**Air-powered assist suit for carers**

**Who and why**
- We run home and ward care, and our own workshop builds and repairs our equipment. Our carers hurt their backs lifting patients out of bed. We want a worn, air-powered suit that takes half of the effort.
- Two suits a year, each built to one carer's measurements.

**What it must do**
- Help at elbows, waist and knees. Shoulders and ankles move freely.
- Patients up to 82 kg. The suit's share is 200 N down on each forearm, 180 mm from the elbow.
- That weight acts up to 400 mm ahead of the hips when stooped 45° or more, falling evenly to 200 mm when upright.
- At least 30 N m of help at each knee.
- Loaded rise, 60° at the waist and 40° at the knees, within 10 s.
- Travel: waist 0 to 80°, knees 0 to 70°, elbows 45 to 105°.

**The carer it fits**
- Ankle 90 mm above the floor; ankle to knee 375 mm; knee to hip 385 mm; shoulder to elbow 260 mm; pelvis 335 mm wide.

**Limits**
- 30 kg complete.
- Passes a 900 mm doorway with the arms down.
- No cable or hose to the wall; 30 minutes on a charge with everything running.
- Dry, indoor use.

**Safety**
- No frame, drive or hose between the patient and the carer's chest.
- If power fails, the patient stays held. Loaded joints sink by less than 15° a minute, and can be let down by hand.
- The carer can stop the drives while holding a patient.

**Making**
- A general workshop with machining, sheet work, welding, sewing and printing. Outside firms cast, mould, extrude, forge, heat-treat, coat and make circuit boards.

# The design

**What the lift asks**

1. **Joint torques.** Each elbow needs 200 N × 0.18 m = 36 N m. Each hip needs 200 N × 0.4 m = 80 N m stooped and 200 N × 0.2 m = 40 N m upright. Each knee needs 30 N m.

**Pushing a limb with low-pressure air**

2. **Cuffs, not cylinders.** Small 12 V diaphragm pumps stall at 0.1 MPa, so I rate the drives at 0.08 MPa. A cylinder on a 100 mm arm at the hip would need 800 N, which is 10,000 mm² or a 113 mm bore. A flat cuff of 90 × 120 mm has that area, folds away when empty, and is soft. Its force is capped at 90 × 120 × 0.1 = 1,080 N.

3. **Fans of cuffs.** One cuff opening through 90°, with its outer edge 180 mm from the apex, would have to gap 255 mm. So ten cuffs share each fan's angle, with thin leaves between them. The fan tries to squeeze itself outward. Cuffs and leaves are therefore sewn to a 50 mm root web, which is clamped to the frame and takes up to 900 N.

4. **The waist needs a pull.** Straightening the back closes the space behind the hip, so a cuff there would push the wrong way. In front it would meet the patient. Each waist fan therefore stands on the foot of the spine plate and lifts a 266 mm lever. A link, 348 mm between its ball ends, pulls up the end of a bracket, 280 mm behind the thigh bars' centreline. Lever and leg lie 67 mm apart sideways, so the link slants by asin(67/348) = 11° and needs rod ends.

5. **Knee and elbow push directly.** The knee's fan stands on the shank. Its apex isn't on the knee's axis, so a 172 mm link plate joins its end leaf to the thigh. Four more cuffs fill the spaces around that plate. The elbow's fan lies behind the upper arm and presses on a tail of the forearm that reaches back past the elbow. Two domed glides take up the sliding.

6. **Torque check.** A fan's torque is its pressure times the air it takes per radian.

| Joint | Air, L/rad | Gives at 0.08 MPa | Needs |
|---|---|---|---|
| Hip, 46° | 1.11 | 88 N m | 80 |
| Hip, upright | 0.69 | 55 N m | 40 |
| Knee, straight (weakest) | 0.49 | 39 N m | 30 |
| Elbow, 120° (weakest) | 0.55 | 44 N m | 36 |

**Enough air, and air that stays**

7. **Lend the thigh pumps to the waist.** A 60° rise takes about 1.0 L at each hip, near 0.07 MPa. There a pump delivers about (1 − 0.7)/(1 + 0.7) = 18 % of its free flow. One 18 l/min waist pump alone would take 19 s. A selector valve on each thigh switches four 12 l/min pumps between knee and waist. With 90 % of their flow arriving, the waist gets 61 l/min. Its non-return valve costs about 0.003 MPa, which leaves (1 − 0.73)/(1 + 0.73) = 16 % of that, so it takes about 6.3 s; the knee adds about 2 s. The price is that knee and waist take turns.

8. **Exhaust valves shut without current.** A non-return valve parts each fan and its exhaust valve from the pumps, and the trapped air holds the patient. A button on each exhaust valve lets its fan down through a throttle, and a relief valve on each manifold opens at 0.1 MPa. At the elbows the relief valve also has a knob, which lets the arm down while a helper pulls it. The right hand has a stop, sunk in a guard under the hand plate; a lit switch on the control box is in the same chain.

**A frame that bends where the carer bends**

9. **Twin-axle joints.** Knees don't turn about a fixed point, and a single pin would drag the frame along the skin. Two axles 36 mm apart, tied by module 2 teeth, each take half of the bend. I use the same joint at hips, elbows and shoulders.

10. **Two weights of joint.** Knees and elbows have a joint on both sides of the limb, with 6 mm bars and 10 mm pins. Nothing fits on the inner side of a hip or shoulder. Their single joints must resist tilt, so they have 12 mm bars, 14 mm pins and two bushes a bar. Hardened dowels in slots stop each twin joint, so the teeth don't take the blow.

11. **Plate and sheet.** Flat bars and the wide leg bands are 6061-T6. Most folded pieces are 5052-H32, which takes tighter bends. The thigh bands are 8 mm thick and the calf bands 6 mm, because they carry the waist link's pull and the knee fan's push round to the bars. The axle at the link's lower end is heat-treated 42CrMo4.

**Half an hour without a wall socket**

12. **Battery.** While filling, each side draws 4 × 1.2 + 1.8 + 3 × 0.4 + 0.2 = 8.0 A; its three exhaust valves would make it 8.6 A. Both sides take about 190 W, or 95 Wh in half an hour. Two LiFePO4 sticks of 12.8 V and 6 Ah hold 154 Wh. Each feeds its own side through a 12.5 A fuse.

13. **Hoses and leads.** Air mains are 8 mm, the arms' 10 mm, and cuff hoses have a 4 mm bore with slack for the fan's travel. The waist's boost hose passes the hip inside the wiring loom. The control box's sockets stay on a frame with the boards, so the box lifts off without unplugging them.

**Making two a year**

- Flat and folded metal: laser and press brake, with holes reamed or tapped in jigs. At this volume, dies and moulds have no place.
- Outer thigh and upper arm bars: laser-cut from 12 mm plate, then milled to 6 mm at the light end.
- Air rails, blocks and spine bars: sawn and drilled bar.
- Joint and ankle pins: turned 303 stainless.
- Stop guard: sintered PA12, because its hollow shape would need several milling set-ups.
- Straps, belts and vest: cut and sewn. Most pads: cut foam.
- Bought: cuffs, pumps, valves, fittings, bushes, rod ends, potentiometers, batteries and connectors.

**Assembly and service**

1. Build the back frame with its bands and hip bars, then the arms' pumps and valves and the waist's valves and manifolds.
2. Fit the shoulder blades between their crossbars, then the boards and control box.
3. Build each leg on the bench with its fan and pumps, and slide it onto the hip's second pin.
4. Hang the waist levers over their fans and connect the links.
5. Add pads, belts and vest, then the arms.
6. Lay hoses and leads. Leak-test with the selectors in both positions, and zero the potentiometers with the frame as straight as its stops allow.

For service, a battery lifts out upward, and a thigh's pump tray comes off by the four screws behind the battery.

**Check against the brief**

- Two a year: met, without part-specific dies or moulds.
- 200 N a forearm: missed, as long as the waist can't lift the suit as well. The tabled torques cover the patient's weight at elbows and hips, but only 8 N m a hip is left when stooped, so the carer's back carries most of the suit's own upper weight. Her muscles also hold the free shoulders. The waist cuffs must grow to lift the suit too; how much has to be worked out, and they will fill more slowly.
- Knee help: met, 39 N m at the weakest point.
- Rise in 10 s: about 8 s by calculation, before larger waist cuffs slow it; to be recalculated with their size, then tested. The elbows are slow, about 7°/s at half the stall pressure and less under load.
- Travel: met; waist 0 to 90°, knees 0 to 80°, elbows 30 to 120°. Free shoulders and ankles: met; they have no drive, and their stops leave the arm 90° forward and 90° sideways, and the ankle 45°.
- Fit: met; 90, 374, 386, 261 and 334 mm. The bars don't adjust in length, so another carer needs other bars.
- 30 kg: missed. The estimate is about 35 kg before hoses and leads; 68 cuffs × 65 g alone are 4.4 kg. About 5 kg must come off, plus the weight of hoses and leads and what larger waist cuffs add, but the covers, trays and small plates that carry little weigh only about 2 kg together; if the frame can't give the rest, will the buyer accept more weight?
- Doorway: met, about 735 mm over the arms.
- No wall connection: met. 30 minutes: met by calculation; with every pump and valve on, the boards' 5 W on one pack and 85 % of the charge usable, 6 Ah × 0.85 / 9.0 A gives 34 minutes. Thinner packs of 4.5 Ah would give only 25.
- Dry, indoor use: met; the joints are open and unsealed.
- Clear chest: met; only vest, belts, straps and plastic buckles lie there.
- Held on power failure: to be tested. Sinking is estimated under 10° a minute; the non-return valves are there because the pumps' own valves may leak. Let-down by hand: to be tested; the arms' buttons lie in front of the back cover, about 17 mm from the spine bars, and are hard to reach. So a helper pulls the knob on the outside of the upper arm, just above the elbow. Its 0.8 mm throttle passes about 0.08 L/s, and 0.08 / 0.55 L/rad lets the forearm down at about 8° a second.
- Stop while holding a patient: to be tested. The button is on the right thumb's side, but under the hand plate and only 274 mm from the elbow's middle. If the thumb can't bend back to it, guard and hand plate must reach further forward.
- Strength: to be tested. At stall with the hip at 90°, I estimate that a 6 mm thigh band would bear 228 MPa and more locally, against a 240 MPa yield. At 8 mm it bears 228 × (6/8)² = 128 MPa. The local peaks and the pull of larger waist cuffs have to be worked out again. The spine plate's foot may spring 3 mm, and more under larger cuffs, so its stress and thickness must be settled with them.

**Open points**

- The model that follows doesn't have the larger waist cuffs or the weight saving yet.
- Its release waits for both; the weight needs the buyer's answer if 30 kg can't be reached.

design.py (build123d, millimetres) builds the pieces and their assembly, and ends with product, the parts list, where each made piece names the folder of its shop programs. Its other words: bodies: what moves as one, the first standing still; joins: how the copies of a body hold; joints: a tree, each at 0 in the pose drawn; stops: copies that meet at the end of a range; loops: pins that close a linkage; couples: gears, screws, belts and cables; followers: pushed along until they touch; cables: drawn only; order: each copy with the way it comes from, and how far; show: about six seconds of the product at work; slings: cloth or cord fast to two bodies; bends: pressed aside as the other moves; yearly: how many are made in a year; spec: the ratings, loads, sizes and flows of such a product; drives: what moves each axis; tools: tool points with their payload; balances: it walks, flies, swims or balances. Part 1 of 5:

FILE: design.py
"""For carers: a worn aluminium frame whose elbows, waist and knees are pushed by fans of air cuffs.

Each link has its own frame: origin on its upper axle (the trunk's midway between the hips), x to the wearer's back, y outward, z up the link.
Handed pieces are drawn for the right side.
"""

import math
from contextlib import contextmanager
from functools import cache

from build123d import *


SHANK_LEAN, KNEE_BEND, HIP_BEND = 8, 26, 46
BLADE_TURN, SIDE_SWING, SHOULDER_BEND, ELBOW_BEND = 3, 14, 17, 78

# Travel from the straight frame, degrees
ANKLE_RANGE, KNEE_RANGE, HIP_RANGE = (-12, 33), (0, 80), (0, 90)
BLADE_RANGE, SIDE_RANGE, ELBOW_RANGE = (-8, 12), (12, 102), (30, 120)  # the inner stops keep the arm frame off the chest and the hip frame

# Skeleton
ANKLE_Z, SHANK_L, THIGH_L, ARM_L = 90, 356, 350, 225
LEG_Y, LEG_HALF, ANKLE_HALF = 115, 80, 62
BLADE_Y, SHOULDER_Z, BLADE_L, CORNER_L = 96, 365, 70, 54

# Twin-axle joint: two toothed bar ends between two cheeks
BAR_W, BAR_T, HEAVY_T = 26, 6, 12
STEP_Y, STEP_R = (HEAVY_T - BAR_T) / 2, 3  # a bar with a heavy end is flush outside
MODULE, TEETH, CUT_TEETH, BACKLASH = 2, 18, 9, 0.3
AXLES, TWIN_TRAVEL, CHEEK_TAIL = MODULE * TEETH, 90, 14
RUNNING, PIN_PRESS, PIN_BRIM, PIN_HEAD_H, CLOCK_D = 0.06, 0.03, 4.5, 3, 2.5
RELIEF_D, RELIEF_L, SLOT_W, SLOT_H, ANKLE_LAND = {6: 4.6, 8: 6.2}, 2, 1.5, 1.2, 1.2
BUSH_WALL, FLANGE_T, FLANGE_D, PRESS, FLOAT, LEAD_IN = 1, 1, {8: 15, 10: 18, 14: 22}, 0.04, 0.15, 0.4  # flanged bushes in H7 bores
SHIM_D, SHIM_T = 20, 0.5  # DIN 988, on both sides of a heavy bar; chosen from 0.1 to 1 thick, to leave the float whatever the rolled plate measures
STOP_R, STOP_PLAY, STOP_BOSS_R, HEAVY_BOSS_R, ANKLE_STOP_L, DOWEL_PRESS = 20, 0.3, 6, 8, 10, 0.02
CLOCK_HOLE, CLOCK_SEAT = CLOCK_D - DOWEL_PRESS, CLOCK_D + 0.05
POT_POST_Z, POT_POST_D, POT_BOARD_T = -36, 7, 1.6
POT_SHAFT_D, POT_SHAFT_FLAT, POT_FLAT_L = 4, 1.5, 7
EDGE, POST_THREAD, SPINE_THREAD, WASHER_T, WIDE_WASHER_D, WIDE_WASHER_T = 0.3, 10, 12, 1.6, 9, 0.8
CLEAR = {3: 3.4, 4: 4.5, 5: 5.5, 6: 6.6}
TAP_DRILL = {3: 2.5, 4: 3.3, 5: 4.2, 6: 5, 10: 8.5}


class Twin:
    """The sizes of one build of the joint"""

    def __init__(self, prefix, bar_t, cheek_w, cheek_t, pin_d, thread, thread_l, bush_l, stop_d, stop_l, post_l, shim_t=0):
        self.prefix, self.bar_t, self.cheek_w, self.cheek_t = prefix, bar_t, cheek_w, cheek_t
        self.pin_d, self.thread, self.thread_l, self.bush_l, self.stop_l, self.post_l = pin_d, thread, thread_l, bush_l, stop_l, post_l
        self.bore, self.cheek_hole, self.clock_r = pin_d + 2 * BUSH_WALL, thread + 0.1, (pin_d + PIN_BRIM) / 2
        self.stop_d, self.stop_hole, self.shim_t = stop_d, stop_d - DOWEL_PRESS, shim_t
        self.cheek_y, self.pot_y = bar_t / 2 + FLANGE_T + FLOAT + shim_t, bar_t / 2 + post_l
        self.face_y, self.sweep = self.cheek_y + cheek_t, CHEEK_TAIL + cheek_w / 2 + 1.5

    def named(self, piece):
        return (self.prefix + piece).capitalize()


# Knees and elbows have a light joint on each side of the limb. Hips and shoulders have one heavy joint, which bears 70 N m of tilt on two bushes a bar.
# The stop pins are hardened: at the hip, each takes the stalled fan's 69 N m with the trunk upright.
LIGHT = Twin("", BAR_T, cheek_w=26, cheek_t=3, pin_d=10, thread=6, thread_l=10.5, bush_l=8, stop_d=4, stop_l=14, post_l=15)
HEAVY = Twin("Heavy ", HEAVY_T, cheek_w=32, cheek_t=6, pin_d=14, thread=8, thread_l=13, bush_l=6, stop_d=6, stop_l=26, post_l=21, shim_t=SHIM_T)
JOINT_PAD_T, ELBOW_PAD_T, HEAVY_BEND_R = 5, 3, 24

# Foot
SOLE_T, FOOT_T, FOOT_R, TOE_X, HEEL_X = 4, 3, 4, -200, 45
FOOT_Z, FOOT_HALF = SOLE_T - ANKLE_Z, ANKLE_HALF - LIGHT.cheek_y
FOOT_RIM, RIM_Z, HEEL_W, HEEL_Z = (-160, 30), -60, 40, -50
TOE_STRAP_X, INSTEP_STRAP_X, FOOT_SCREW_Z, HEEL_STRAP_Z, WEB_T = -135, -65, -70, -42, 2
INSTEP = [(FOOT_HALF + WEB_T / 2, -78), (FOOT_HALF + WEB_T / 2, -56), (18, 6)]
INSTEP_CURL = 24, 44  # where the strap's ends begin to follow the foot, and their radius
BUCKLE_BAR, BUCKLE_L, BUCKLE_H = 15, 44, 6  # from the middle to where the webbing turns back; length; height
INSTEP_TAIL, CHEST_TAIL, BELT_TAIL, SEWN_END = 70, 100, 200, 1.5  # free ends, to pull on and to let out; a sewn end, in widths

# Shank and thigh
JOGGLE_Z = (-220, -305)
BAND_T, LEG_BAND_H, LEG_BAND_R, LEG_BACK = 4, 50, 50, 85
THIGH_BAND_T, CALF_BAND_T = 8, 6  # the leg's bands carry the waist link's pull and the knee fan's push round to the bars
LEG_BAND_SCREWS, LEG_PLATE_SCREWS = (-17, 17), [(y, z) for y in (-20, 20) for z in (-13, 13)]
LEG_STRAP_H, LEG_FRONT, SHIN_FRONT, LEG_STRAP_SCREWS = 60, -78, -60, (-16, 16)
CALF_BAND_Z, SHIN_STRAP_Z, THIGH_BAND_Z, THIGH_STRAP_Z, THIGH_STEP_Z = -177, -120, -187, -244, -316
THIGH_PAD_T, THIGH_PAD_Z, CALF_PAD_T, CALF_PAD_Z = 6, (-212, -128), 20, (-202, -104)
LAP, LAP_T, LAP_TURN = 40, 1.5, 45  # hook and loop: the lap of a sensor belt; its thickness; how far a strap's lap runs round each corner
END_PLATE_T, END_PLATE_W, END_PLATE_R = 6, 92, 9
CAP_Z, CAP_X, LIP_Z, LIP_SCREW_Z, THIGH_PLATE_Z = -148, 200, -182, -172, -214
KNEE_APEX_Z, KNEE_MANIFOLD_Z = -65, -66

# Waist linkage
FLAT_W, FLAT_T, FORK_GAP, LUG_T, LUG_BUSH_L, EYE_D = 16, 5, 14, 11.6, 6, 6.1
BLOCK_L, BLOCK_BOLTS, BLOCK_SCREWS = 44, (-7, 7), (-16, 16)
PIVOT_X, PIVOT_Z, LEVER_Y, LEVER_L, LEVER_BLOCKS = 136, 100, 48, 266, (66, 161, 218)
LUG_SCREWS, PLATFORM_T, PLATFORM_X = (-2, 16), 4, (44, 232)
BRACKET_X, BRACKET_BLOCK_X = 280, 160
BRACKET_Z = CAP_Z + FLAT_W / 2
STAY_T, STAY_Z, STAY_TIP_Y, STAY_FLAT, SPACER_D = BAND_T, -304, 52, 30, 13
AXLE_D, AXLE_SHORT, AXLE_THREAD, AXLE_THREAD_L, SPACER_BORE = 10, 0.5, 6, 11, 10.2  # the stays bend the axle with 27 N m at most
STAY_L = math.hypot(BRACKET_X, BRACKET_Z - STAY_Z)
LINK_L, LINK_W, LINK_T, LINK_BOW = 348, 20, 5, 72
CLAMP, CLAMP_T = 30, 15
# The link's upper and lower end, by the size of its rod end: from the ball to the middle of the block, and the block's screws
CLAMP_ZS, CLAMP_SCREWS = {6: 37, AXLE_D: 44}, {6: [(-8, 6), (8, -6)], AXLE_D: [(-10, -6), (10, 6)]}
CLAMP_THREADS = {6: (17, 20), AXLE_D: (21, 26)}  # tapped, drilled
ROD_ENDS = {6: (20, 6.8, 12.7, 8.2, 36), AXLE_D: (26, 7, 16, 12, 48)}  # head, its width, ball, its sleeve, length

# Thigh pumps and battery
TRAY_BLOCK_T, TRAY_BLOCK_H, TRAY_BLOCK_ZS, TRAY_SCREW_XS = 10, 12, (-146, -281), (-8, 1)
TRAY_T, TRAY_R, TRAY_Y = 3, 4, LEG_HALF + BAR_T / 2 + TRAY_BLOCK_T
TRAY_HEAD_HOLE = 12  # room for the heads of the thigh band's screws
TRAY_FRONT, TRAY_TOP, TRAY_BOTTOM, PUMP_X = -18, -126, -331, 75
PUMP_Y, PUMP_ZS, PUMP_HEAD, PUMP_CAN_D, PUMP_CAN_L, PUMP_SCREW, NOZZLE_Y = 126, [-158 - 47 * k for k in range(4)], 44, 37, 60, 17, -16
PUMP_PLAY = 1.5  # each pump finds its seat in the rail before it is screwed fast
NOZZLE_D, SEAL_D, SEAL_SEAT, SEAL_L, RAIL_LEAD_IN, UPRIGHT_LEAD_IN = 6, 8.5, 8, 7, 0.8, 1.5  # the seal's wall is squeezed by a fifth
RAIL_W, RAIL_WALL, RAIL_OVER, RAIL_PLUG_DEPTH, RAIL_SCREWS = 22, 8, 16, 10.5, [(-9.5, -47), (-9.5, 47)]
RAIL_OUTLET_D, RAIL_THREAD, RAIL_DRILLED = 5, 6, 8  # under the selector valve; its screws' holes end short of the bore
SELECTOR_L, SELECTOR_W, SELECTOR_T, SELECTOR_COIL_L, SELECTOR_SCREWS, SELECTOR_PORTS = 52, 22, 20, 34, (-22, 22), {"knee": -10, "waist": 10}
BASE_SEAL_D, BASE_SEAL_CORD, BASE_SEAL_SEAT = 9, 1.5, 1.2  # O-ring 6 x 1.5, squeezed by a fifth
RAIL_X = PUMP_X - PUMP_HEAD - 2 - RAIL_WALL
BATTERY_D, BATTERY_L, BATTERY_AT = 36, 300, (6, 149)
CUP_X, CUP_W, CUP_H, CUP_BORE, CUP_FLOOR, CUP_SCREWS, CUP_SET_Z = (-29, 21), 42, 52, BATTERY_D + 0.4, 4, [(17.5, -17.5), (17.5, 17.5)], -20
THIGH_VALVE_AT, THIGH_VALVE_TURN = (36, 114), -110

# Valves, manifolds and fittings
VALVE_T, VALVE_HALF, VALVE_SCREWS = 21, 13, (-9.5, 9.5)
MANIFOLD_D, MANIFOLD_T, MANIFOLD_SCREWS = 40, VALVE_T, (-12, 12)  # its ports lie level with the valve's
PORTS, SENSOR_PORT, RELIEF_PORT, INLET, INLET_TURN = (-120, -60, 0, 30, 60, 120), -120, 30, 180, 110
PORT_DEPTH, SMALL_PORT_DEPTH, INLET_DEPTH = 8.5, 6, 14
STUD_L, FITTING_H, BARB_L = 6, 18, 11
FITTING_D, FITTING_L, TUBE_GRIP = {8: 15, 10: 18}, {8: 23, 10: 26}, 16  # by the tube's size
CHECK_L, RUN_TEE_L = 18, FITTING_H + FITTING_L[8]  # non-return valve; run tee

# Trunk
BACK_X, SPINE_T, SPINE_BAR_Y, SPINE_BAR_W, SPINE_BAR_T = 94, 6, 110, 25, 12
SPINE_X = BACK_X + SPINE_T
SPINE_BAR_Z, SPINE_FOOT, SPINE_HEAD = (-12, 420), (94, -138), (85, 500)
SPINE_WINDOWS = [(-62, 62, 240, 396), (-56, 56, 428, 486), (-36, 36, 128, 222)]
HIP_Y, WAIST_Y, HIP_JOGGLE_Z, TRUNK_BAND_H, TRUNK_BAND_SCREWS = LEG_Y + LEG_HALF - STEP_Y, 147, (66, 112), 42, (0, 14)
TRUNK_BANDS = {"Hip band": (37, HIP_Y, 66), "Waist band": (146, WAIST_Y, 35)}  # height, where the hip bar lies, radius
CHEST_STRAP_ZS, WIDE_STRAP_W, SPINE_SCREW_Z, UPRIGHT_SCREW_ZS = (205, 290), 38, -3, (174, 238)
HIP_BELT_W, HIP_BELT_R, HIP_BELT_SCREWS, PELVIS_HALF, PELVIS_FRONT = 50, 110, [(y, z) for y in (-60, 0, 60) for z in (-12, 12)], 167, -137
UPRIGHT_D, UPRIGHT_Z, UPRIGHT_BORE_L, UPRIGHT_THREAD = 20, (162, 360), 91, 14
UPRIGHT_X = SPINE_X + SPINE_BAR_T + UPRIGHT_D / 2
ARM_PUMP_ZS, ARM_PUMP_D, ARM_PUMP_L, ARM_PUMP_SCREWS = (276, 309, 342), 30, 65, (-10, 10)
SIDE_T, SIDE_Y, SIDE_SCREW_ZS = 4, SPINE_BAR_Y - SPINE_BAR_W / 2, (255, 385)
ARM_VALVE_AT = (64, 216)
BLADE_ROOT_H, BLADE_ROOT_L, BLADE_PIN_D, BLADE_PIN_L, CROSSBAR_W, CROSSBAR_T, CROSSBAR_BUSH_L = 50, 16, 8, 70, 20, 12, 8
SPINE_HALF, CROSSBAR_RISE = SPINE_BAR_Y + SPINE_BAR_W / 2, BLADE_ROOT_H / 2 + FLOAT + FLANGE_T + CROSSBAR_T / 2
CROSSBAR_ZS = (SHOULDER_Z - CROSSBAR_RISE, SHOULDER_Z + CROSSBAR_RISE)
# The spine plate is the blade's stop both ways: its edge meets the bar, and its face the bar's heel
BLADE_BACK, BLADE_FORTH = [math.radians(abs(end)) for end in BLADE_RANGE]
BLADE_X = BACK_X - (HEAVY_T / 2 + (SPINE_HALF - BLADE_Y) * math.sin(BLADE_BACK)) / math.cos(BLADE_BACK)
BLADE_HEEL = (BACK_X - BLADE_X - HEAVY_T / 2 * math.cos(BLADE_FORTH)) / math.sin(BLADE_FORTH)
VALVE_PLATE_T, VALVE_PLATE_SCREW_ZS, WAIST_MANIFOLD_AT, WAIST_VALVE_RISE = 4, (10, 75), (154, -2), 68
GUARD_T, GUARD_W, GUARD_L, GUARD_TILT = 2, 26, (-22, 76), 14
WAIST_PUMP_Z, WAIST_PUMP_SCREWS, WAIST_CAN_D, WAIST_CAN_L, PUMP_PLATE_T = 36, (-24, 24), 36, 53, 2
HOOD_X, HOOD_T, HOOD_SCREWS = 162, 1.5, [(y, z) for y in (-70, 70) for z in (436, 484)]
VEST_BACK, VEST_FRONT, VEST_HALF, VEST_T, VEST_TOP, VEST_HEM = 69, -142, 124, 10, 495, 150
HEAD_PAD_T, HIP_PAD_T = 12, 8
BACK_PAD_Z, HEAD_PAD_Z, HIP_PAD_Z = (205, 322), (425, 505), (-95, 10)
SENSOR_BELT_W, SENSOR_BELT_T, SENSOR_BASE_T, BACK_SENSOR_Y = 25, 1.5, 1.5, 35

# Control box
COVER_X, COVER_T, COVER_BOTTOM, COVER_LIP = 162, 3, 163, 20
COVER_POSTS, POST_D = [(-50, 176), (50, 176), (-30, 410), (30, 410)], 10
BOX_X, BOX_HALF, BOX_Z, BOX_T = (COVER_X + COVER_T, 255), 80, (262, 420), 1.5
BOX_POSTS, BOX_POST_D = [(y, z) for y in (-72, 72) for z in (270, 412)], 8
SOCKET_X, SOCKETS, SOCKET_W = 182, {"Short socket": (361, 22), "Long socket": (312, 64)}, 12
# The sockets' ways, from the bottom up, six poles each. The selector shares the way of the lower knee pumps, the knee valve that of the upper ones, and the hand's stop that of the biceps sensor
WAY_PITCH, WAYS = 10, {"Long socket": ("lower knee pumps", "upper knee pumps", "lower spare", "upper spare", "leg muscles", "leg joints"), "Short socket": ("arm joints", "biceps")}
WAY_ZS = {way: SOCKETS[socket][0] + WAY_PITCH * (k - (len(ways) - 1) / 2) for socket, ways in WAYS.items() for k, way in enumerate(ways)}
SOCKET_DEEP, SOCKET_RIM = 7, 2
FRAME_HALF, FRAME_Z, FRAME_SCREWS = 76, (276, 377), [(y, z) for y in (-66, 66) for z in (290, 365)]
TRIMMER_X, TRIMMER_ZS, LEAD_X, LEAD_ZS, GROMMET_HOLE = 215, (301, 316, 331), 208, (365, 388, 403), 6
SWITCH_AT, SWITCH_HOLE, WINDOW_AT, WINDOW, SNAP = (14, 285), (18, 20), (13, 342), (70, 16), 0.4
SWITCH_L = 20  # behind its bezel
SOUND_HOLES = [(-58 + 6 * k, z) for k in range(5) for z in (272, 280)]
PLUG_AT, PLUG_HOLE, PLUG_SCREWS, SERVICE_SLOT_AT = (205, 0), 32.2, [(x, y) for x in (-14.7, 14.7) for y in (-14.7, 14.7)], (239, 55)
BOARD_T, BOARD_Z, BOARD_HOLES = 1.6, 352, [(y, z) for y in (-54, 54) for z in (-39, 39)]
BOARDS = {"Driver board": (136, -72, 46, 6), "Sensor board": (136, -58, 52, 35), "Computer board": (120, -45, 45, 25)}  # width, foot, head, stand-off
BOARD_POSTS = {name: BOARD_HOLES for name in BOARDS} | {"Driver board": BOARD_HOLES + [(-18, -66), (18, -66)]}  # two more at the battery terminal
CHANNELS = {"waist pump": -65, "waist valve": -52, "lower knee pumps": -27, "selector": -16, "upper knee pumps": -5, "knee valve": 6, "arm pumps": 17, "arm valve": 28}  # heights of the driver's plugs
HATCH_Z, HATCH_D, CHANNEL_X, SIGNAL_AT, HAND_STOP_AT = 408, 16, 53, (62, 4), (27, 39)
SUPPLY_AT, STOP_AT, LINK_AT, NETWORK_AT, JACK_PEG = (7, -64), (0, -30), (0, 39), (28, -10), (5.7, -3)

# Arm
ARM_Y, ARM_BACK, ARM_BAND_H, ARM_BAND_R, ARM_STEP_Z = -56, 50, 44, 22, -56  # 86 stay clear between the elbow's pads
ARM_HALF = BAR_T / 2 - ARM_Y
ARM_BAND_SCREWS, ARM_STRAP_X = (-12, 12), -19
ARM_PLATE_SCREWS, HAND_PLATE_SCREWS = [[(y, z) for y in (-half, half) for z in ARM_BAND_SCREWS] for half in (28, 14)]
ARM_BAND_Z, FOREARM_BAND_Z, ARM_PLATE_T, ELBOW_APEX_Z, BICEPS_X = -92, -104, 6, -250, -48
MANIFOLD_PLATE_SCREWS, MANIFOLD_PLATE_T, ELBOW_MANIFOLD_AT = (-128, -145), 5, (32, -198)
TAIL_AT, TAIL_KINK, TAIL_Z, TAIL_T, TAIL_H, TAIL_BOLTS = (46, -20), 2, (-50, 288), 3, 22, [(14, -38), (14, -8)]
TAIL_ROOT_H = 28  # the tail's flanges deepen toward the bolts
TAIL_WINDOW = (42, 40, 195)  # the fan's root sinks into it as the arm straightens
HAND_W, HAND_T, HAND_Z, HAND_PAD_L, HAND_PAD_T, TRIM_SCREW_ZS = 50, 6, -320, 76, 4, (-290, -274)
SHOE_Z, SHOE_HALF, SHOE_H, SHOE_RAMP, SHOE_WALL = (-316, -238), 22, 23, 44, 2  # the guard of the right hand's stop
HAND_SWITCH_Z, HAND_SWITCH_HOLE, WELL_W, WELL_DEPTH, STOP_LEAD_Y = -256, (14, 14), 22, 9, -12
SLEEVE_T, SLEEVE = 2, [(-80, -53, 76, 22, 24), (-235, -12, 42, 28, 10)]  # z, top, half width, upper and lower radius
SLEEVE_STUDS = [(-10, -120), (22, -222)]

# Cuff fans: each cuff is a 90 x 120 bladder in a longer cloth cover. Covers and leaves are sewn to a root web, which is clamped to the frame
THIN, FLAT, FULL = 4.7, 7, 14
BLADDER_L, WORKING_MPA, STALL_MPA = 120, 0.08, 0.1
KNEE_LITRES, WAIST_LITRES, ELBOW_LITRES = 4 * 12, 18, 3 * 4  # free flow of each joint's pumps, a minute
BOOST_SHARE = 0.9  # of the knee pumps' flow reaches the waist, through the selector valve and its hose
CUFF_W, CUFF_WALL, CUFF_SEAM, FLAP_T, STEM_D, STEM_IN, STEM_Y, STEM_GRIP = 90, 0.8, 2.5, 0.6, 4.8, 30, 54, 5
ROOT_W, ROOT_R, BLADDER_R, WAIST_ROOT_R, WAIST_BLADDER_R, WAIST_APEX_Z = 50, 18, 60, 30, 118, 102  # radii about the fan's apex
WEB_CLAMP_W, WEB_CLAMP_T, WEB_CLAMP_AT, WEB_CLAMP_SCREWS, STITCH_D, STITCH_YS = 12, 4, 11, (-15, 15), 2, (-20, -10, 0, 10, 20)
LEAF_T, LEAF_W, LEAF_SHORT, END_LEAF_T, END_LEAF_END = 0.8, 84, 26, 3, 200
STRAP_PLATE_T, STRAP_PLATE_END, STRAP_PLATE_W, STRAP_R, ROD_D, ROD_AT = 1.5, 210, 60, 192, 3, (203, 9)
STRAP_W, STRAP_T = 25, 1.5
GLIDE_D, GLIDE_H, GLIDE_R, GLIDE_YS, ELBOW_NECK_R = 16, 16, 172, (-16, 16), 122  # the end leaf's tapered neck enters the tail's window
# The knee's fan ends in a zigzag: a link plate runs from the tip of its end leaf to a seat under the thigh plate's cap
KNEE_PIN_D, KNEE_PIN_AT, LINK_PLATE_L, LINK_PLATE_RISE, EAR, EAR_PLAY = 4, (170, 13), 172, 12, 5, 0.5
LINK_PLATE_T, LINK_EAR_H = 4, 18  # a strut that the short cuffs bend as well
SEAT_PIN_AT, SEAT_Z, SEAT_SCREWS = (108, -171), (-197, -164), [(-10, -190), (10, -190)]
SHORT_CUFFS, SHORT_CUFF_R, CAP_CUFF_R = 3, (42, 140), (22, 86)


def lean(angle):
    """Turns about the lateral axis, top forward."""
    return Rot(0, -angle, 0)


def past(axle, bend):
    """The frame of the lower bar of a twin-axle joint."""
    return axle * lean(bend / 2) * Pos(0, 0, -AXLES) * lean(bend / 2)


def polar(r, angle):
    return r * math.cos(math.radians(angle)), r * math.sin(math.radians(angle))


def slope(way):
    return math.degrees(math.atan2(way.Z, way.X))


def spot(frame, x=0, y=0, z=0):
    return (frame * Pos(x, y, z)).position


def heading(frame, way):
    return spot(frame, *way) - frame.position


def profile_of(point):
    return point.X, point.Z


# Frames of the right side, from the floor up
FOOT = Pos(0, LEG_Y, ANKLE_Z)
SHANK = FOOT * lean(SHANK_LEAN) * Pos(0, 0, SHANK_L)
KNEE = SHANK * past(Pos(), KNEE_BEND).inverse()
THIGH = KNEE * Pos(0, 0, THIGH_L)
TRUNK = THIGH * past(Pos(0, LEG_Y, 0), -HIP_BEND).inverse()
BLADE = TRUNK * Pos(BLADE_X, BLADE_Y, SHOULDER_Z) * Rot(0, 0, BLADE_TURN)
ON_BLADE = Plane((0, BLADE_L, 0), x_dir=(0, 0, -1), z_dir=(0, -1, 0)).location
CORNER = past(BLADE * ON_BLADE, -SIDE_SWING)
ON_CORNER = Pos(0, -CORNER_L, -CORNER_L) * Rot(-90, 0, 0)
SHOULDER = past(CORNER * ON_CORNER, TWIN_TRAVEL - SHOULDER_BEND)
ARM = SHOULDER * Pos(0, STEP_Y, 0)
FOREARM = past(ARM * Pos(0, 0, -ARM_L), -ELBOW_BEND)
ON_FOREARM = Pos(TAIL_AT[0], ARM_Y, TAIL_AT[1]) * lean(-TAIL_KINK)
TAIL = FOREARM * ON_FOREARM


def waist_linkage(hip):
    """The lever and the curved link, where their lengths close the loop to the thigh bracket."""
    pivot, tip = spot(TRUNK, PIVOT_X, LEVER_Y, PIVOT_Z), spot(past(TRUNK * Pos(0, LEG_Y, 0), -hip), BRACKET_X, 0, BRACKET_Z)
    span, link = math.dist(profile_of(pivot), profile_of(tip)), math.sqrt(LINK_L**2 - (LEG_Y - LEVER_Y) ** 2)
    opening = math.degrees(math.acos((LEVER_L**2 + span**2 - link**2) / (2 * LEVER_L * span)))
    lever = Pos(pivot) * lean(slope(tip - pivot) + opening)
    chord = spot(lever, LEVER_L) - tip
    return lever, Plane(spot(lever, LEVER_L), x_dir=Vector(0, 1, 0).cross(chord), z_dir=chord).location


LEVER, LINK = waist_linkage(HIP_BEND)


def zero_of(miss, low, high):
    """Where miss changes its sign, between low and high."""
    sign = miss(low) > 0
    for _ in range(30):
        middle = (low + high) / 2
        low, high = (middle, high) if (miss(middle) > 0) == sign else (low, middle)
    return middle


class Fan:
    """Cuffs between leaves that stand like rays on the root web. The web bends at each cuff, and keeps its length.

    face: on the first plate, origin at the apex, x outward, z into the fan. miss(leaf, bend, swell): how far the last leaf is from where the limb holds it.
    """

    def __init__(self, face, root_r, bladder_r, angles, strap_plates, miss, closing_bend=None):
        self.face, self.apex, self.root_r, self.bladder_r = face, face * Pos(0, 0, -LEAF_T / 2), root_r, bladder_r
        self.angles, self.strap_plates, self.miss, self.reach = angles, strap_plates, miss, bladder_r + BLADDER_L + 2
        if closing_bend:  # one more cuff fills what is left
            self.angles = angles + [zero_of(lambda last: miss(self.apex * lean(sum(angles) + last), closing_bend, 1), 0, 2 * FULL)]
        self.leaves = [self.apex * lean(sum(self.angles[:k + 1])) for k in range(len(self.angles))]
        self.cuffs = [leaf * lean(-angle / 2) for leaf, angle in zip(self.leaves, self.angles)]

    def pitch(self, angle):
        return 2 * self.root_r * math.tan(math.radians(angle / 2))

    def last_leaf(self, swell):
        leaf = self.apex
        for angle in self.angles:
            leaf *= Pos(self.root_r, 0, self.pitch(angle) / 2) * lean(angle * swell) * Pos(-self.root_r, 0, self.pitch(angle) / 2)
        return leaf

    def swell(self, bend):
        """The angle of every cuff at this bend of the limb, over its angle as drawn."""
        return zero_of(lambda swell: self.miss(self.last_leaf(swell), bend, swell), 0.02, 165 / sum(self.angles) if self.strap_plates else 2.6)

    def swept(self, bend, more_cuffs=()):
        """Air that the fan takes as the limb turns, mm3 a radian. A bladder bears on what its rounded edges leave of its face."""
        swell, rate, inner, swept = self.swell(bend), abs(self.swell(bend + 0.5) - self.swell(bend - 0.5)), self.bladder_r - self.root_r, 0
        for angle in (*self.angles, *more_cuffs):
            turn, gap = math.radians(angle * swell), self.pitch(angle) - LEAF_T - 2 * CUFF_WALL
            outer = inner + BLADDER_L - math.pi / 4 * (gap + (inner + BLADDER_L) * turn)
            swept += ((CUFF_W - math.pi / 2 * gap) * (outer**2 - inner**2) / 2 - math.pi / 2 * turn * (outer**3 - inner**3) / 3) * angle * rate
        return swept


def end_leaf(leaf):
    """The face of a thick end leaf on which its cuff bears."""
    return leaf * Pos(0, 0, -LEAF_T / 2)


def knee_pins(leaf, bend):
    thigh = SHANK * past(Pos(), bend).inverse() * Pos(0, 0, THIGH_L)
    return spot(end_leaf(leaf), KNEE_PIN_AT[0], 0, KNEE_PIN_AT[1]), spot(thigh, SEAT_PIN_AT[0], 0, SEAT_PIN_AT[1])


def knee_miss(leaf, bend, swell):
    """The link plate ties the end leaf's tip to the thigh; it always folds backward."""
    tip, seat = [(SHANK.inverse() * Pos(pin)).position - Vector(LEG_BACK, 0, KNEE_APEX_Z) for pin in knee_pins(leaf, bend)]
    return (seat - tip).length - LINK_PLATE_L if slope(tip) < slope(seat) else -LINK_PLATE_L


def elbow_miss(leaf, bend, swell):
    """The glides of the end leaf slide on the forearm's tail."""
    tail = past(ARM * Pos(0, 0, -ARM_L), -bend) * ON_FOREARM
    return spot(tail.inverse() * end_leaf(leaf), GLIDE_R, 0, END_LEAF_T + GLIDE_H - GLIDE_D / 2).X + GLIDE_D / 2


def under_platform(leaf, hip):
    return -spot(waist_linkage(hip)[0].inverse() * leaf, WAIST_BLADDER_R + BLADDER_L / 2, 0, LEAF_T / 2).Z - FLAT_W / 2 - PLATFORM_T


def waist_miss(leaf, hip, swell):
    """The last cuff swells like the others, and rolls along the platform."""
    return under_platform(leaf, hip) - swell * LAST_WAIST_T


KNEE_FAN = Fan(SHANK * Pos(LEG_BACK + END_PLATE_T, 0, KNEE_APEX_Z) * lean(-90), ROOT_R, BLADDER_R, [FULL] * 2 + [FLAT] * 5 + [FULL] * 2, (4,), knee_miss, KNEE_BEND)
ELBOW_FAN = Fan(ARM * Pos(ARM_BACK + ARM_PLATE_T, ARM_Y, ELBOW_APEX_Z) * lean(90) * Rot(180, 0, 0), ROOT_R, BLADDER_R, [FULL] * 2 + [FLAT] * 7, (3, 6), elbow_miss, ELBOW_BEND)
WAIST_FAN = Fan(TRUNK * Pos(SPINE_X, LEVER_Y, WAIST_APEX_Z) * lean(-90), WAIST_ROOT_R, WAIST_BLADDER_R, [THIN] * 9, (), waist_miss)
LAST_WAIST_T = under_platform(WAIST_FAN.leaves[-1], HIP_BEND)


def wedge(first, second):
    """The room between two faces, each with x outward, the first with z into the room and the second with z out of it: a frame on the line where they meet, with x on the bisector, and their angle."""
    other = first.inverse() * second
    angle, at = slope(heading(other, (1, 0, 0))), other.position
    return first * Pos(at.X - at.Z / math.tan(math.radians(angle)), 0, 0) * lean(angle / 2), angle


KNEE_END, (KNEE_TIP, KNEE_SEAT) = end_leaf(KNEE_FAN.leaves[-1]), knee_pins(KNEE_FAN.leaves[-1], KNEE_BEND)
LINK_PLATE = Pos(KNEE_TIP) * lean(slope(KNEE_SEAT - KNEE_TIP))
ZIGZAG, ZIGZAG_ANGLE = wedge(LINK_PLATE * Pos(0, 0, LINK_PLATE_T - LINK_PLATE_RISE), KNEE_END * Pos(0, 0, END_LEAF_T) * lean(180))
CAP_CUFF, CAP_CUFF_ANGLE = wedge(LINK_PLATE * Pos(0, 0, -LINK_PLATE_RISE) * lean(180), THIGH * Pos(0, 0, CAP_Z - END_PLATE_T))
LAST_WAIST_CUFF, LAST_WAIST_ANGLE = wedge(WAIST_FAN.leaves[-1] * Pos(0, 0, LEAF_T / 2), LEVER * Pos(0, 0, -FLAT_W / 2 - PLATFORM_T))


# Sketches and features that many pieces share

def bent(points, t, *radii):
    """Section of sheet, t thick about the line through points, with these inside radii (one stands for all)."""
    points = [Vector(p) for p in points]
    ways = [(b - a).normalized() for a, b in zip(points, points[1:])]
    lefts = [Vector(-w.Y, w.X) for w in ways]
    radii = radii * (len(points) - 2) if len(radii) == 1 else radii
    with BuildSketch() as section:
        with BuildLine():
            for side in (t / 2, -t / 2):
                here = points[0] + lefts[0] * side
                for k, r in enumerate(radii):
                    turn = math.asin(ways[k].cross(ways[k + 1]).Z)
                    hand, middle = math.copysign(1, turn), r + t / 2
                    back = middle * math.tan(math.radians(ways[k].get_angle(ways[k + 1])) / 2)
                    centre = points[k + 1] - ways[k] * back + lefts[k] * hand * middle
                    arc = [centre + n.normalized() * (side - hand * middle) for n in (lefts[k], lefts[k] + lefts[k + 1], lefts[k + 1])]
                    Line(here, arc[0])
                    ThreePointArc(*arc)
                    here = arc[2]
                Line(here, points[-1] + lefts[-1] * side)
            for end in (0, -1):
                Line(points[end] + lefts[end] * t / 2, points[end] - lefts[end] * t / 2)
        make_face()
    return section.sketch


def u_section(tips, back, half, t, r):
    """A U that lies open along x; back is its outer face, half its inside half width."""
    x, y = back - math.copysign(t / 2, back - tips), half + t / 2
    return bent([(tips, -y), (x, -y), (x, y), (tips, y)], t, r)


def panel(x0, x1, y0, y1, r=0):
    with BuildSketch() as outline:
        with Locations(((x0 + x1) / 2, (y0 + y1) / 2)):
            RectangleRounded(abs(x1 - x0), abs(y1 - y0), r) if r else Rectangle(abs(x1 - x0), abs(y1 - y0))
    return outline.sketch


def outline_of(points, r):
    with BuildSketch() as outline:
        Polygon(*points, align=None)
        fillet(outline.vertices(), r)
    face = outline.sketch.face()
    return face if face.normal_at().Z > 0 else -face


def strip(a, b, width):
    with BuildSketch() as outline:
        SlotCenterPoint(((a[0] + b[0]) / 2, (a[1] + b[1]) / 2), b, width)
    return outline.sketch


def holes(plane, d, *spots, reach=None):
    """Holes square to plane; reach limits them to so far on either side of it."""
    with Locations(plane), Locations(*spots):
        Hole(d / 2, reach)


def mouths(plane, d, *spots, wide=LEAD_IN):
    """Lead-in chamfers on holes in the face that plane lies on."""
    with Locations(plane), Locations(*spots):
        Cone(d / 2 - wide, d / 2 + wide, 2 * wide, align=HANGING, mode=Mode.SUBTRACT)


def bores(t, d, *spots, middle=Plane.XZ):
    """Reamed holes for a press fit through a plate t thick, with a lead-in on both sides."""
    holes(middle, d, *spots, reach=t)
    mouths(middle.offset(t / 2), d, *spots)
    mouths(middle.reverse().offset(t / 2), d, *[(x, -y) for x, y in spots])


def drilled(plane, d, deep, *spots):
    """Blind holes into the face that plane lies on; deep is measured to the drill's point."""
    with Locations(plane), Locations(*spots):
        with Locations((0, 0, -deep)):
            Cone(0, d / 2, 0.3 * d, align=UPRIGHT, mode=Mode.SUBTRACT)
        Cylinder(d / 2, deep - 0.3 * d, align=HANGING, mode=Mode.SUBTRACT)


def tapped(plane, d, deep, *spots):
    """Blind threads, with the drill's run-on."""
    holes(plane, d, *spots, reach=deep)
    drilled(plane, TAP_DRILL[d], deep + 3, *spots)


def front_face(x):
    return Plane((x, 0, 0), (0, -1, 0), (-1, 0, 0))


def stop_slot(twin, middle, travel):
    with BuildSketch() as slot:
        with BuildLine(mode=Mode.PRIVATE) as path:
            CenterArc((0, 0), STOP_R, middle - travel / 2, travel)
        SlotArc(path.line.edge(), twin.stop_d + STOP_PLAY)
    return slot.sketch


def stop_at(first_bend):
    """Where the stop pin sits in the lower bar of a twin joint whose travel begins at first_bend."""
    return polar(STOP_R, -90 - first_bend / 2 - TWIN_TRAVEL / 4)


def facing(stop, axle_z=0):
    """The upper bar's stop pin. Both axles reach their stops together, so that the teeth don't bear the blow."""
    return stop[0], axle_z - stop[1]


def boss(at, r=STOP_BOSS_R):
    return strip((0, at[1]), at, 2 * r)


ANKLE_STOP = polar(STOP_R, 90 - sum(ANKLE_RANGE) / 2)
KNEE_STOP = SHOULDER_STOP = stop_at(0)
HIP_STOP, SIDE_STOP, FOREARM_STOP = stop_at(-TWIN_TRAVEL), stop_at(-SIDE_RANGE[1]), stop_at(-ELBOW_RANGE[1])


@cache
def toothed_end(way):
    """Involute sector that points up (90) or down (-90); a quarter pitch off centre, so that any two ends mesh."""
    pitch_r, pressure = AXLES / 2, math.radians(20)
    base_r, root_r, tip_r = pitch_r * math.cos(pressure), pitch_r - 1.25 * MODULE, pitch_r + MODULE

    def half(r):
        roll = math.acos(min(base_r / r, 1))
        return math.degrees((math.pi * MODULE - BACKLASH) / 4 / pitch_r + math.tan(pressure) - pressure - math.tan(roll) + roll)

    with BuildSketch() as tooth:
        with BuildLine():
            for side in (1, -1):
                Line(polar(root_r - 1, side * half(base_r)), polar(base_r, side * half(base_r)))
                ThreePointArc(*[polar(r, side * half(r)) for r in (base_r, pitch_r, tip_r)])
            for r in (root_r - 1, tip_r):
                Line(polar(r, half(r)), polar(r, -half(r)))
        make_face()
    pitch = 360 / TEETH
    with BuildSketch() as end:
        Circle(root_r)
        with PolarLocations(0, CUT_TEETH, way + pitch / 4 - pitch * (CUT_TEETH - 1) / 2, pitch * CUT_TEETH):
            add(tooth.sketch)
    return end.sketch


def plate(outline, t, mode=Mode.ADD):
    """Extrudes an outline that lies in the link's own plane, evenly to both sides."""
    extrude(Plane.XZ * outline, amount=t / 2, both=True, mode=mode)


def up_the_bar(middle, offsets=(0,)):
    return [(0, middle + z) for z in offsets]


def stepped_bar(outline, step_z):
    """Heavy at its top, and milled down from the inside to the light joint's thickness below step_z."""
    extrude(Plane.XZ.offset(STEP_Y) * outline, amount=HEAVY_T / 2, both=True)
    extrude(Plane.YZ * panel(-BAR_T / 2, -3 * BAR_T, step_z, step_z - THIGH_L, STEP_R), amount=2 * BAR_W, both=True, mode=Mode.SUBTRACT)


def lapped_ring(front, back, half, r):
    """Section of an elastic sensor belt, whose ends lap at one side and hold by hook and loop."""
    t, middle = SENSOR_BELT_T, (front + back) / 2
    x0, x1, y = front + t / 2, back - t / 2, half - t / 2
    lap = min(LAP / 2, (back - front) / 2 - r - 3 * t)
    return bent([(middle + lap, -y), (x0, -y), (x0, y), (x1, y), (x1, -y - t - 0.1), (middle - lap, -y - t - 0.1)], t, r)


def curl(start, way, r, angle):
    """The corner and the end of a path that leaves start along way, and turns left by angle; r is taken to its middle."""
    back = r * math.tan(math.radians(abs(angle) / 2))
    corner = Vector(start) + Vector(way) * back
    return [tuple(point)[:2] for point in (corner, corner + Vector(way).rotate(Axis.Z, angle) * (back + 1))]


TAIL_HIGH = BUCKLE_H + WEB_T


def through_buckle(buckle, way, tail, flat=None, r=None):
    """Points of webbing that comes up to a buckle's bar, passes round it and lies back as a tail. buckle: x along the webbing, y off it.
    Beyond flat, the tail follows the body on the inside radius r."""
    turn, points = way * BUCKLE_BAR, [(way * (BUCKLE_BAR + tail), TAIL_HIGH)]
    if flat:
        points = curl((way * flat, TAIL_HIGH), (way, 0), r + WEB_T / 2, -way * math.degrees((BUCKLE_BAR + tail - flat) / (r + WEB_T / 2)))
    return [tuple(spot(buckle, x, y))[:2] for x, y in ((turn, 0), (turn, TAIL_HIGH), *points)]


def handed(part, hand):
    return part if hand > 0 else mirror(part, Plane.XZ)


def bushing(d, bore, length):
    with BuildPart() as part:
        Cylinder(d / 2, length, align=UPRIGHT)
        Hole(bore / 2)
        chamfer(part.edges().filter_by(GeomType.CIRCLE).group_by(Edge.radius)[-1], EDGE)
    return part.part


UPRIGHT = (Align.CENTER, Align.CENTER, Align.MIN)
HANGING = (Align.CENTER, Align.CENTER, Align.MAX)


# Twin-axle joints

def cheek(twin, inner):
    axles = (0, 0), (0, -AXLES)
    with BuildPart() as part:
        plate(strip((0, CHEEK_TAIL), (0, -AXLES - CHEEK_TAIL), twin.cheek_w), twin.cheek_t)
        for z, way in ((0, 90), (-AXLES, -90)):
            plate(Pos(0, z) * stop_slot(twin, way, TWIN_TRAVEL / 2), twin.cheek_t, Mode.SUBTRACT)
        if inner:
            bores(twin.cheek_t, twin.pin_d, *axles)
            holes(Plane.XZ, CLOCK_HOLE, (twin.clock_r, -AXLES))
        else:
            holes(Plane.XZ, twin.cheek_hole, *axles)
    return part.part


def make_inner_cheek():
    return cheek(LIGHT, True)


def make_outer_cheek():
    return cheek(LIGHT, False)


def make_heavy_inner_cheek():
    return cheek(HEAVY, True)


def make_heavy_outer_cheek():
    return cheek(HEAVY, False)


def pin_relief(twin, ankle=False):
    """Diameter and height of the thread's relief, which lies under the washer."""
    return RELIEF_D[twin.thread], twin.cheek_y + ANKLE_LAND if ankle else twin.face_y - 0.5


def pin_profile(twin, sensing=False, ankle=False):
    """Radius and height, from the head to the tip. The neck is pressed into the inner cheek; the outer cheek sits on the land,
    and the nut draws it against the shoulder, M6 with 6 N m and M8 with 14. An ankle pin slips through the foot plate."""
    r, neck, head, screw, shaft = (twin.pin_d - RUNNING) / 2, (twin.pin_d + PIN_PRESS) / 2, twin.pin_d / 2 + PIN_BRIM, twin.thread / 2, POT_SHAFT_D / 2
    foot, (relief_d, relief) = -twin.face_y, pin_relief(twin, ankle)
    end, tip = relief + twin.thread_l - ANKLE_LAND * ankle, twin.pot_y + POT_FLAT_L
    points = [(head - EDGE, foot - PIN_HEAD_H), (head, foot - PIN_HEAD_H + EDGE), (head, foot)]
    points += [(r, foot)] if ankle else [(neck, foot), (neck, -twin.cheek_y - EDGE), (r, -twin.cheek_y)]
    points += [(r, twin.cheek_y - EDGE), (r - EDGE, twin.cheek_y), (screw, twin.cheek_y), (screw, relief)]
    points += [(relief_d / 2, relief), (relief_d / 2, relief + RELIEF_L), (screw, relief + RELIEF_L), (screw, end - 1), (screw - 1, end)]
    return points + ([(shaft, end)] * (screw - 1 > shaft) + [(shaft, tip - EDGE), (shaft - EDGE, tip)]) * sensing


def joint_pin(twin, sensing=False, ankle=False):
    points = pin_profile(twin, sensing, ankle)
    with BuildPart() as part:
        with BuildSketch(Plane.XZ):
            Polygon((0, points[0][1]), *points, (0, points[-1][1]), align=None)
        revolve(axis=Axis.Z)
        if ankle:
            with Locations((0, 0, points[0][1])):
                Box(2 * points[1][0], SLOT_W, SLOT_H, align=UPRIGHT, mode=Mode.SUBTRACT)
        if sensing:  # D-shaft of the 4 mm hollow-shaft potentiometer; a dowel through the head clocks it to the cheek
            extrude(Plane.XY.offset(points[-1][1]) * panel(POT_SHAFT_FLAT, 3, -3, 3), amount=-POT_FLAT_L, mode=Mode.SUBTRACT)
            holes(Plane.XY, CLOCK_SEAT, (twin.clock_r, 0))
    return part.part


def make_joint_pin():
    return joint_pin(LIGHT)


def make_ankle_pin():
    return joint_pin(LIGHT, ankle=True)


def make_sensor_pin():
    return joint_pin(LIGHT, sensing=True)


def make_heavy_joint_pin():
    return joint_pin(HEAVY)


def make_heavy_sensor_pin():
    return joint_pin(HEAVY, sensing=True)


def make_pivot_sleeve():
    return bushing(LIGHT.pin_d - RUNNING, EYE_D, FORK_GAP)


def make_pot_post():
    return bushing(POT_POST_D, CLEAR[3], LIGHT.post_l)


def make_heavy_pot_post():
    return bushing(POT_POST_D, CLEAR[3], HEAVY.post_l)


def joint_pad(twin, t):
    with BuildPart() as part:
        plate(strip((0, 0), (0, -AXLES), twin.cheek_w), t)
    return part.part


def make_joint_pad():
    return joint_pad(HEAVY, JOINT_PAD_T)

def make_elbow_pad():
    """Covers the pins' heads on each side of the elbow"""
    return joint_pad(LIGHT, ELBOW_PAD_T)


# Foot

def make_foot_plate():
    flat_half, ear = FOOT_HALF - FOOT_T - FOOT_R, BAR_W / 2
    with BuildPart() as part:
        extrude(Plane((0, 0, 0), (0, 0, 1), (-1, 0, 0)) * u_section(2 * STOP_R, FOOT_Z, FOOT_HALF - FOOT_T, FOOT_T, FOOT_R), amount=-TOE_X, both=True)
        with BuildSketch(Plane.XZ):
            add(outline_of([(FOOT_RIM[0], FOOT_Z - 10), (FOOT_RIM[1], FOOT_Z - 10), (FOOT_RIM[1], RIM_Z), (FOOT_RIM[0], RIM_Z)], 6))
            add(strip((0, CHEEK_TAIL), (0, RIM_Z), 2 * ear))
            add(stop_slot(LIGHT, 90, ANKLE_RANGE[1] - ANKLE_RANGE[0]), mode=Mode.SUBTRACT)
        extrude(amount=FOOT_HALF, both=True, mode=Mode.INTERSECT)
        extrude(Plane.XY.offset(FOOT_Z) * panel(TOE_X, FOOT_RIM[0] + 40, -flat_half + 2, flat_half - 2, 35), amount=FOOT_T)
        middle = FOOT_Z + FOOT_T / 2
        plate(bent([(FOOT_RIM[1], middle), (HEEL_X, middle), (HEEL_X, HEEL_Z)], FOOT_T, FOOT_R), HEEL_W)
        holes(Plane.XZ, LIGHT.pin_d, (0, 0))
        holes(Plane.XZ, 3, (TOE_STRAP_X, FOOT_SCREW_Z), (INSTEP_STRAP_X, FOOT_SCREW_Z), (0, HEEL_STRAP_Z))
    return part.part


def make_sole():
    with BuildPart() as part:
        extrude(panel(TOE_X - 12, HEEL_X + 8, -FOOT_HALF - 6, FOOT_HALF + 6, 40), amount=SOLE_T)
    return part.part


INSTEP_BUCKLE = Pos((Vector(INSTEP[1]) + Vector(INSTEP[2])) / 2) * Rot(0, 0, math.degrees(math.atan2(INSTEP[1][1] - INSTEP[2][1], INSTEP[1][0] - INSTEP[2][0])))


def foot_strap(path, width, *radii):
    with BuildPart() as part:
        extrude(Plane.YZ * bent(path, WEB_T, *radii), amount=width / 2, both=True)
        holes(Plane.XZ, CLEAR[3], (0, FOOT_SCREW_Z), reach=2 * FOOT_HALF)
    return part.part


def make_instep_strap():
    return foot_strap([(-y, z) for y, z in INSTEP] + [INSTEP[2]] + through_buckle(INSTEP_BUCKLE, -1, INSTEP_TAIL, *INSTEP_CURL), STRAP_W, 12, 12, 12, WEB_T, WEB_T, INSTEP_CURL[1])


def make_instep_tab():
    return foot_strap(INSTEP[:2] + through_buckle(INSTEP_BUCKLE, 1, SEWN_END * STRAP_W, *INSTEP_CURL), STRAP_W, 12, WEB_T, WEB_T, INSTEP_CURL[1])


def make_toe_strap():
    half = [INSTEP[0], (INSTEP[0][0], -22)]
    return foot_strap(half + [(-y, z) for y, z in half[::-1]], WIDE_STRAP_W, 36)


def make_heel_strap():
    with BuildPart() as part:
        extrude(u_section(-10, HEEL_X + 12, FOOT_HALF, WEB_T, 36), amount=STRAP_W / 2, both=True)
        holes(Plane.XZ, CLEAR[3], (0, 0))
    return part.part


# Shank and thigh

def shank_bar(hand):
    step = ANKLE_HALF - LEG_HALF
    with BuildPart() as part:
        extrude(Plane.YZ * bent([(0, 0), (0, JOGGLE_Z[0]), (step, JOGGLE_Z[1]), (step, -SHANK_L)], BAR_T, 12), amount=BAR_W / 2, both=True)
        plate(toothed_end(90), BAR_T)
        with Locations((0, step, -SHANK_L)):
            Cylinder(BAR_W / 2, BAR_T, rotation=(90, 0, 0))
        bores(BAR_T, LIGHT.bore, (0, 0))
        bores(BAR_T, LIGHT.bore, (0, -SHANK_L), middle=Plane.XZ.offset(-step))
        holes(Plane.XZ, LIGHT.stop_hole, KNEE_STOP, (ANKLE_STOP[0], ANKLE_STOP[1] - SHANK_L))
        holes(Plane.XZ, 3, (0, POT_POST_Z), *up_the_bar(KNEE_MANIFOLD_Z, MANIFOLD_SCREWS))
        holes(Plane.XZ, 5, *up_the_bar(SHIN_STRAP_Z, LEG_STRAP_SCREWS), *up_the_bar(CALF_BAND_Z, LEG_BAND_SCREWS))
    return handed(part.part, hand)


def make_right_shank_bar():
    return shank_bar(1)


def make_left_shank_bar():
    return shank_bar(-1)


THIGH_BAND_SCREWS, STRAP_AND_STAY_SCREWS = up_the_bar(THIGH_BAND_Z, LEG_BAND_SCREWS), [*up_the_bar(THIGH_STRAP_Z, LEG_STRAP_SCREWS), (0, STAY_Z)]
THIGH_SCREWS = THIGH_BAND_SCREWS + STRAP_AND_STAY_SCREWS
TRAY_SCREWS = [(x, z) for z in TRAY_BLOCK_ZS for x in TRAY_SCREW_XS]


def thigh_bar(hand):
    with BuildPart() as part:
        stepped_bar(panel(-BAR_W / 2, BAR_W / 2, -THIGH_L, 0) + toothed_end(90) + Pos(0, -THIGH_L) * toothed_end(-90) + boss(HIP_STOP, HEAVY_BOSS_R), THIGH_STEP_Z)
        bores(HEAVY_T, HEAVY.bore, (0, 0), middle=Plane.XZ.offset(STEP_Y))
        bores(BAR_T, LIGHT.bore, (0, -THIGH_L))
        holes(Plane.XZ, HEAVY.stop_hole, HIP_STOP)
        holes(Plane.XZ, LIGHT.stop_hole, facing(KNEE_STOP, -THIGH_L))
        holes(Plane.XZ, 3, (0, POT_POST_Z))
        holes(Plane.XZ, 4, *TRAY_SCREWS)
        holes(Plane.XZ, 5, *THIGH_SCREWS)
    return handed(part.part, hand)


def make_right_thigh_bar():
    return thigh_bar(1)


def make_left_thigh_bar():
    return thigh_bar(-1)


def make_inner_thigh_bar():
    with BuildPart() as part:
        plate(strip((0, THIGH_BAND_Z + LEG_BAND_H / 2), (0, -THIGH_L), BAR_W) + Pos(0, -THIGH_L) * toothed_end(-90), BAR_T)
        bores(BAR_T, LIGHT.bore, (0, -THIGH_L))
        holes(Plane.XZ, LIGHT.stop_hole, facing(KNEE_STOP, -THIGH_L))
        holes(Plane.XZ, 5, *THIGH_SCREWS)
    return part.part


def leg_band(t):
    with BuildPart() as part:
        extrude(u_section(-BAR_W / 2, LEG_BACK, LEG_HALF + BAR_T / 2, t, LEG_BAND_R), amount=LEG_BAND_H / 2, both=True)
        holes(Plane.XZ, CLEAR[5], *up_the_bar(0, LEG_BAND_SCREWS))
        holes(Plane.YZ, CLEAR[5], *LEG_PLATE_SCREWS)
    return part.part


def make_thigh_band():
    return leg_band(THIGH_BAND_T)


def make_calf_band():
    return leg_band(CALF_BAND_T)


class LimbStrap:
    """Two halves, screwed to the frame's sides. The flap laps over the strap on hook and loop, across the whole front and round both corners,
    so that it lets out by 70 and draws in by 50."""

    def __init__(self, name, tip, front, side, t, r, width, screws, d):
        self.name, self.tip, self.front, self.side, self.t, self.r, self.width, self.screws, self.d = name, tip, front, side, t, r, width, screws, d

    def half(self, flap):
        t, r, way = self.t, self.r, -1 if flap else 1
        x, far_r = self.front + t / 2 - flap * (t + LAP_T), r - way * (t + LAP_T)
        path = [(self.tip, way * (self.side + t / 2)), (x, way * (self.side + t / 2)), *curl((x, way * (r - self.side)), (0, -way), far_r + t / 2, way * LAP_TURN)]
        with BuildPart() as part:
            extrude(bent(path, t, r, far_r), amount=self.width / 2, both=True)
            holes(Plane.XZ, CLEAR[self.d], *self.screws)
        return part.part

    def lap(self):
        """A pair of hook and loop tapes, one sewn to each half, pressed shut."""
        radii = self.r - LAP_T, self.r + self.t
        under, over = [curl((self.front - LAP_T / 2, way * (self.side - self.r)), (0, way), r + LAP_T / 2, -way * LAP_TURN) for way, r in zip((-1, 1), radii)]
        with BuildPart() as part:
            extrude(bent(under[::-1] + over, LAP_T, *radii), amount=self.width / 2, both=True)
        return part.part


THIGH_STRAP, SHIN_STRAP = [LimbStrap(name, BAR_W / 2, front, LEG_HALF + BAR_T / 2, BAND_T, r, LEG_STRAP_H, up_the_bar(0, LEG_STRAP_SCREWS), 5)
                           for name, front, r in (("Leg", LEG_FRONT, 60), ("Shin", SHIN_FRONT, 42))]


def make_leg_strap():
    return THIGH_STRAP.half(False)


def make_leg_flap():
    return THIGH_STRAP.half(True)


def make_shin_strap():
    return SHIN_STRAP.half(False)


def make_shin_flap():
    return SHIN_STRAP.half(True)


def leg_pad(t, zs, band_t):
    with BuildPart() as part:
        section = u_section(BAR_W / 2 + 2, LEG_BACK - band_t - 3, LEG_HALF + BAR_T / 2 - t, t, LEG_BAND_R - t)
        extrude(Plane.XY.offset(zs[0]) * section, amount=zs[1] - zs[0], dir=(0, 0, 1))
    return part.part


def make_thigh_pad():
    return leg_pad(THIGH_PAD_T, THIGH_PAD_Z, THIGH_BAND_T)


def make_calf_pad():
    """Fills the band to a calf of 112, and so keeps the knee on the joint's axis."""
    return leg_pad(CALF_PAD_T, CALF_PAD_Z, CALF_BAND_T)


def sensor_belt(front, back, half, r):
    """Holds the muscle sensor on the muscle, whatever the frame's straps bear"""
    with BuildPart() as part:
        extrude(lapped_ring(front, back, half, r), amount=SENSOR_BELT_W / 2, both=True)
    return part.part


def make_thigh_sensor_belt():
    return sensor_belt(LEG_FRONT, 56, 66, 45)


def first_plate(t, width):
    """The plate that a fan stands on, in the fan's frame. The root web turns round its narrow end, and is clamped behind it."""
    edge = [(ROOT_R + 1, ROOT_W / 2), (BLADDER_R - 10, ROOT_W / 2), (BLADDER_R + 20, width / 2), (STRAP_R + 10, width / 2)]
    extrude(outline_of(edge + [(x, -y) for x, y in edge[::-1]], 5), amount=-t)
    holes(Plane.XY, 4, *[(ROOT_R + WEB_CLAMP_AT, y) for y in WEB_CLAMP_SCREWS])
    holes(Plane.XY, 3, (STRAP_R, 0))


def make_shank_plate():
    with BuildPart() as part:
        first_plate(END_PLATE_T, END_PLATE_W)
        holes(Plane.XY, 5, *[(KNEE_APEX_Z - CALF_BAND_Z + z, y) for y, z in LEG_PLATE_SCREWS])
    return part.part


def make_thigh_plate():
    mid = END_PLATE_T / 2
    with BuildPart() as part:
        plate(bent([(LEG_BACK + mid, THIGH_PLATE_Z), (LEG_BACK + mid, CAP_Z - mid), (CAP_X - mid, CAP_Z - mid), (CAP_X - mid, LIP_Z)], END_PLATE_T, END_PLATE_R), END_PLATE_W)
        holes(Plane.YZ.offset(LEG_BACK), 5, *[(y, THIGH_BAND_Z + z) for y, z in LEG_PLATE_SCREWS], reach=END_PLATE_T)
        holes(Plane.YZ.offset(LEG_BACK), 4, *SEAT_SCREWS, reach=END_PLATE_T)
        holes(Plane.XY, 4, *[(BRACKET_BLOCK_X + x, 0) for x in BLOCK_SCREWS])
        holes(Plane.YZ.offset(CAP_X), 3, (0, LIP_SCREW_Z), reach=END_PLATE_T)
    return part.part


def pump_tray(hand):
    """Its back flange carries four pumps; the battery stands through the top and bottom flanges."""
    mid, turn = TRAY_T / 2, TRAY_T + TRAY_R
    y, edge = TRAY_Y + mid, BATTERY_AT[1] + 22
    shelves = Plane.YZ * bent([(edge, TRAY_TOP - mid), (y, TRAY_TOP - mid), (y, TRAY_BOTTOM + mid), (edge, TRAY_BOTTOM + mid)], TRAY_T, TRAY_R)
    with BuildPart() as part:
        extrude(Pos(TRAY_FRONT, 0, 0) * shelves, amount=72, dir=(1, 0, 0))
        extrude(panel(TRAY_FRONT, TRAY_FRONT + 72, 0, edge, 12), amount=TRAY_BOTTOM, mode=Mode.INTERSECT)
        back = bent([(TRAY_FRONT, y), (PUMP_X + mid, y), (PUMP_X + mid, PUMP_Y + 26)], TRAY_T, TRAY_R)
        extrude(Plane.XY.offset(TRAY_BOTTOM + turn) * back, amount=TRAY_TOP - TRAY_BOTTOM - 2 * turn, dir=(0, 0, 1))
        holes(Plane.XZ.offset(-y), CLEAR[4], *TRAY_SCREWS, reach=TRAY_T)
        holes(Plane.XZ.offset(-y), TRAY_HEAD_HOLE, *THIGH_BAND_SCREWS, reach=TRAY_T)
        holes(Plane.XZ.offset(-y), 3, *[(RAIL_X + x, RAIL_Z + z) for x, z in RAIL_SCREWS], reach=TRAY_T)
        holes(Plane.YZ, PUMP_CAN_D + PUMP_PLAY, *[(PUMP_Y, z) for z in PUMP_ZS])
        holes(Plane.YZ, 3 + PUMP_PLAY, *[(PUMP_Y + k * PUMP_SCREW, z + k * PUMP_SCREW) for z in PUMP_ZS for k in (-1, 1)])
        holes(Plane.XY.offset((TRAY_TOP + TRAY_BOTTOM) / 2), BATTERY_D + 1, BATTERY_AT)
        holes(Plane.XY.offset(TRAY_TOP), 3, *[(THIGH_VALVE_AT[0] + x, THIGH_VALVE_AT[1]) for x in VALVE_SCREWS], reach=TRAY_T)
        holes(Plane.XY.offset(TRAY_BOTTOM), CLEAR[3], *[(BATTERY_AT[0] + x, BATTERY_AT[1] + y) for x, y in CUP_SCREWS], reach=TRAY_T)
    return handed(part.part, hand)


def make_right_pump_tray():
    return pump_tray(1)


def make_left_pump_tray():
    return pump_tray(-1)
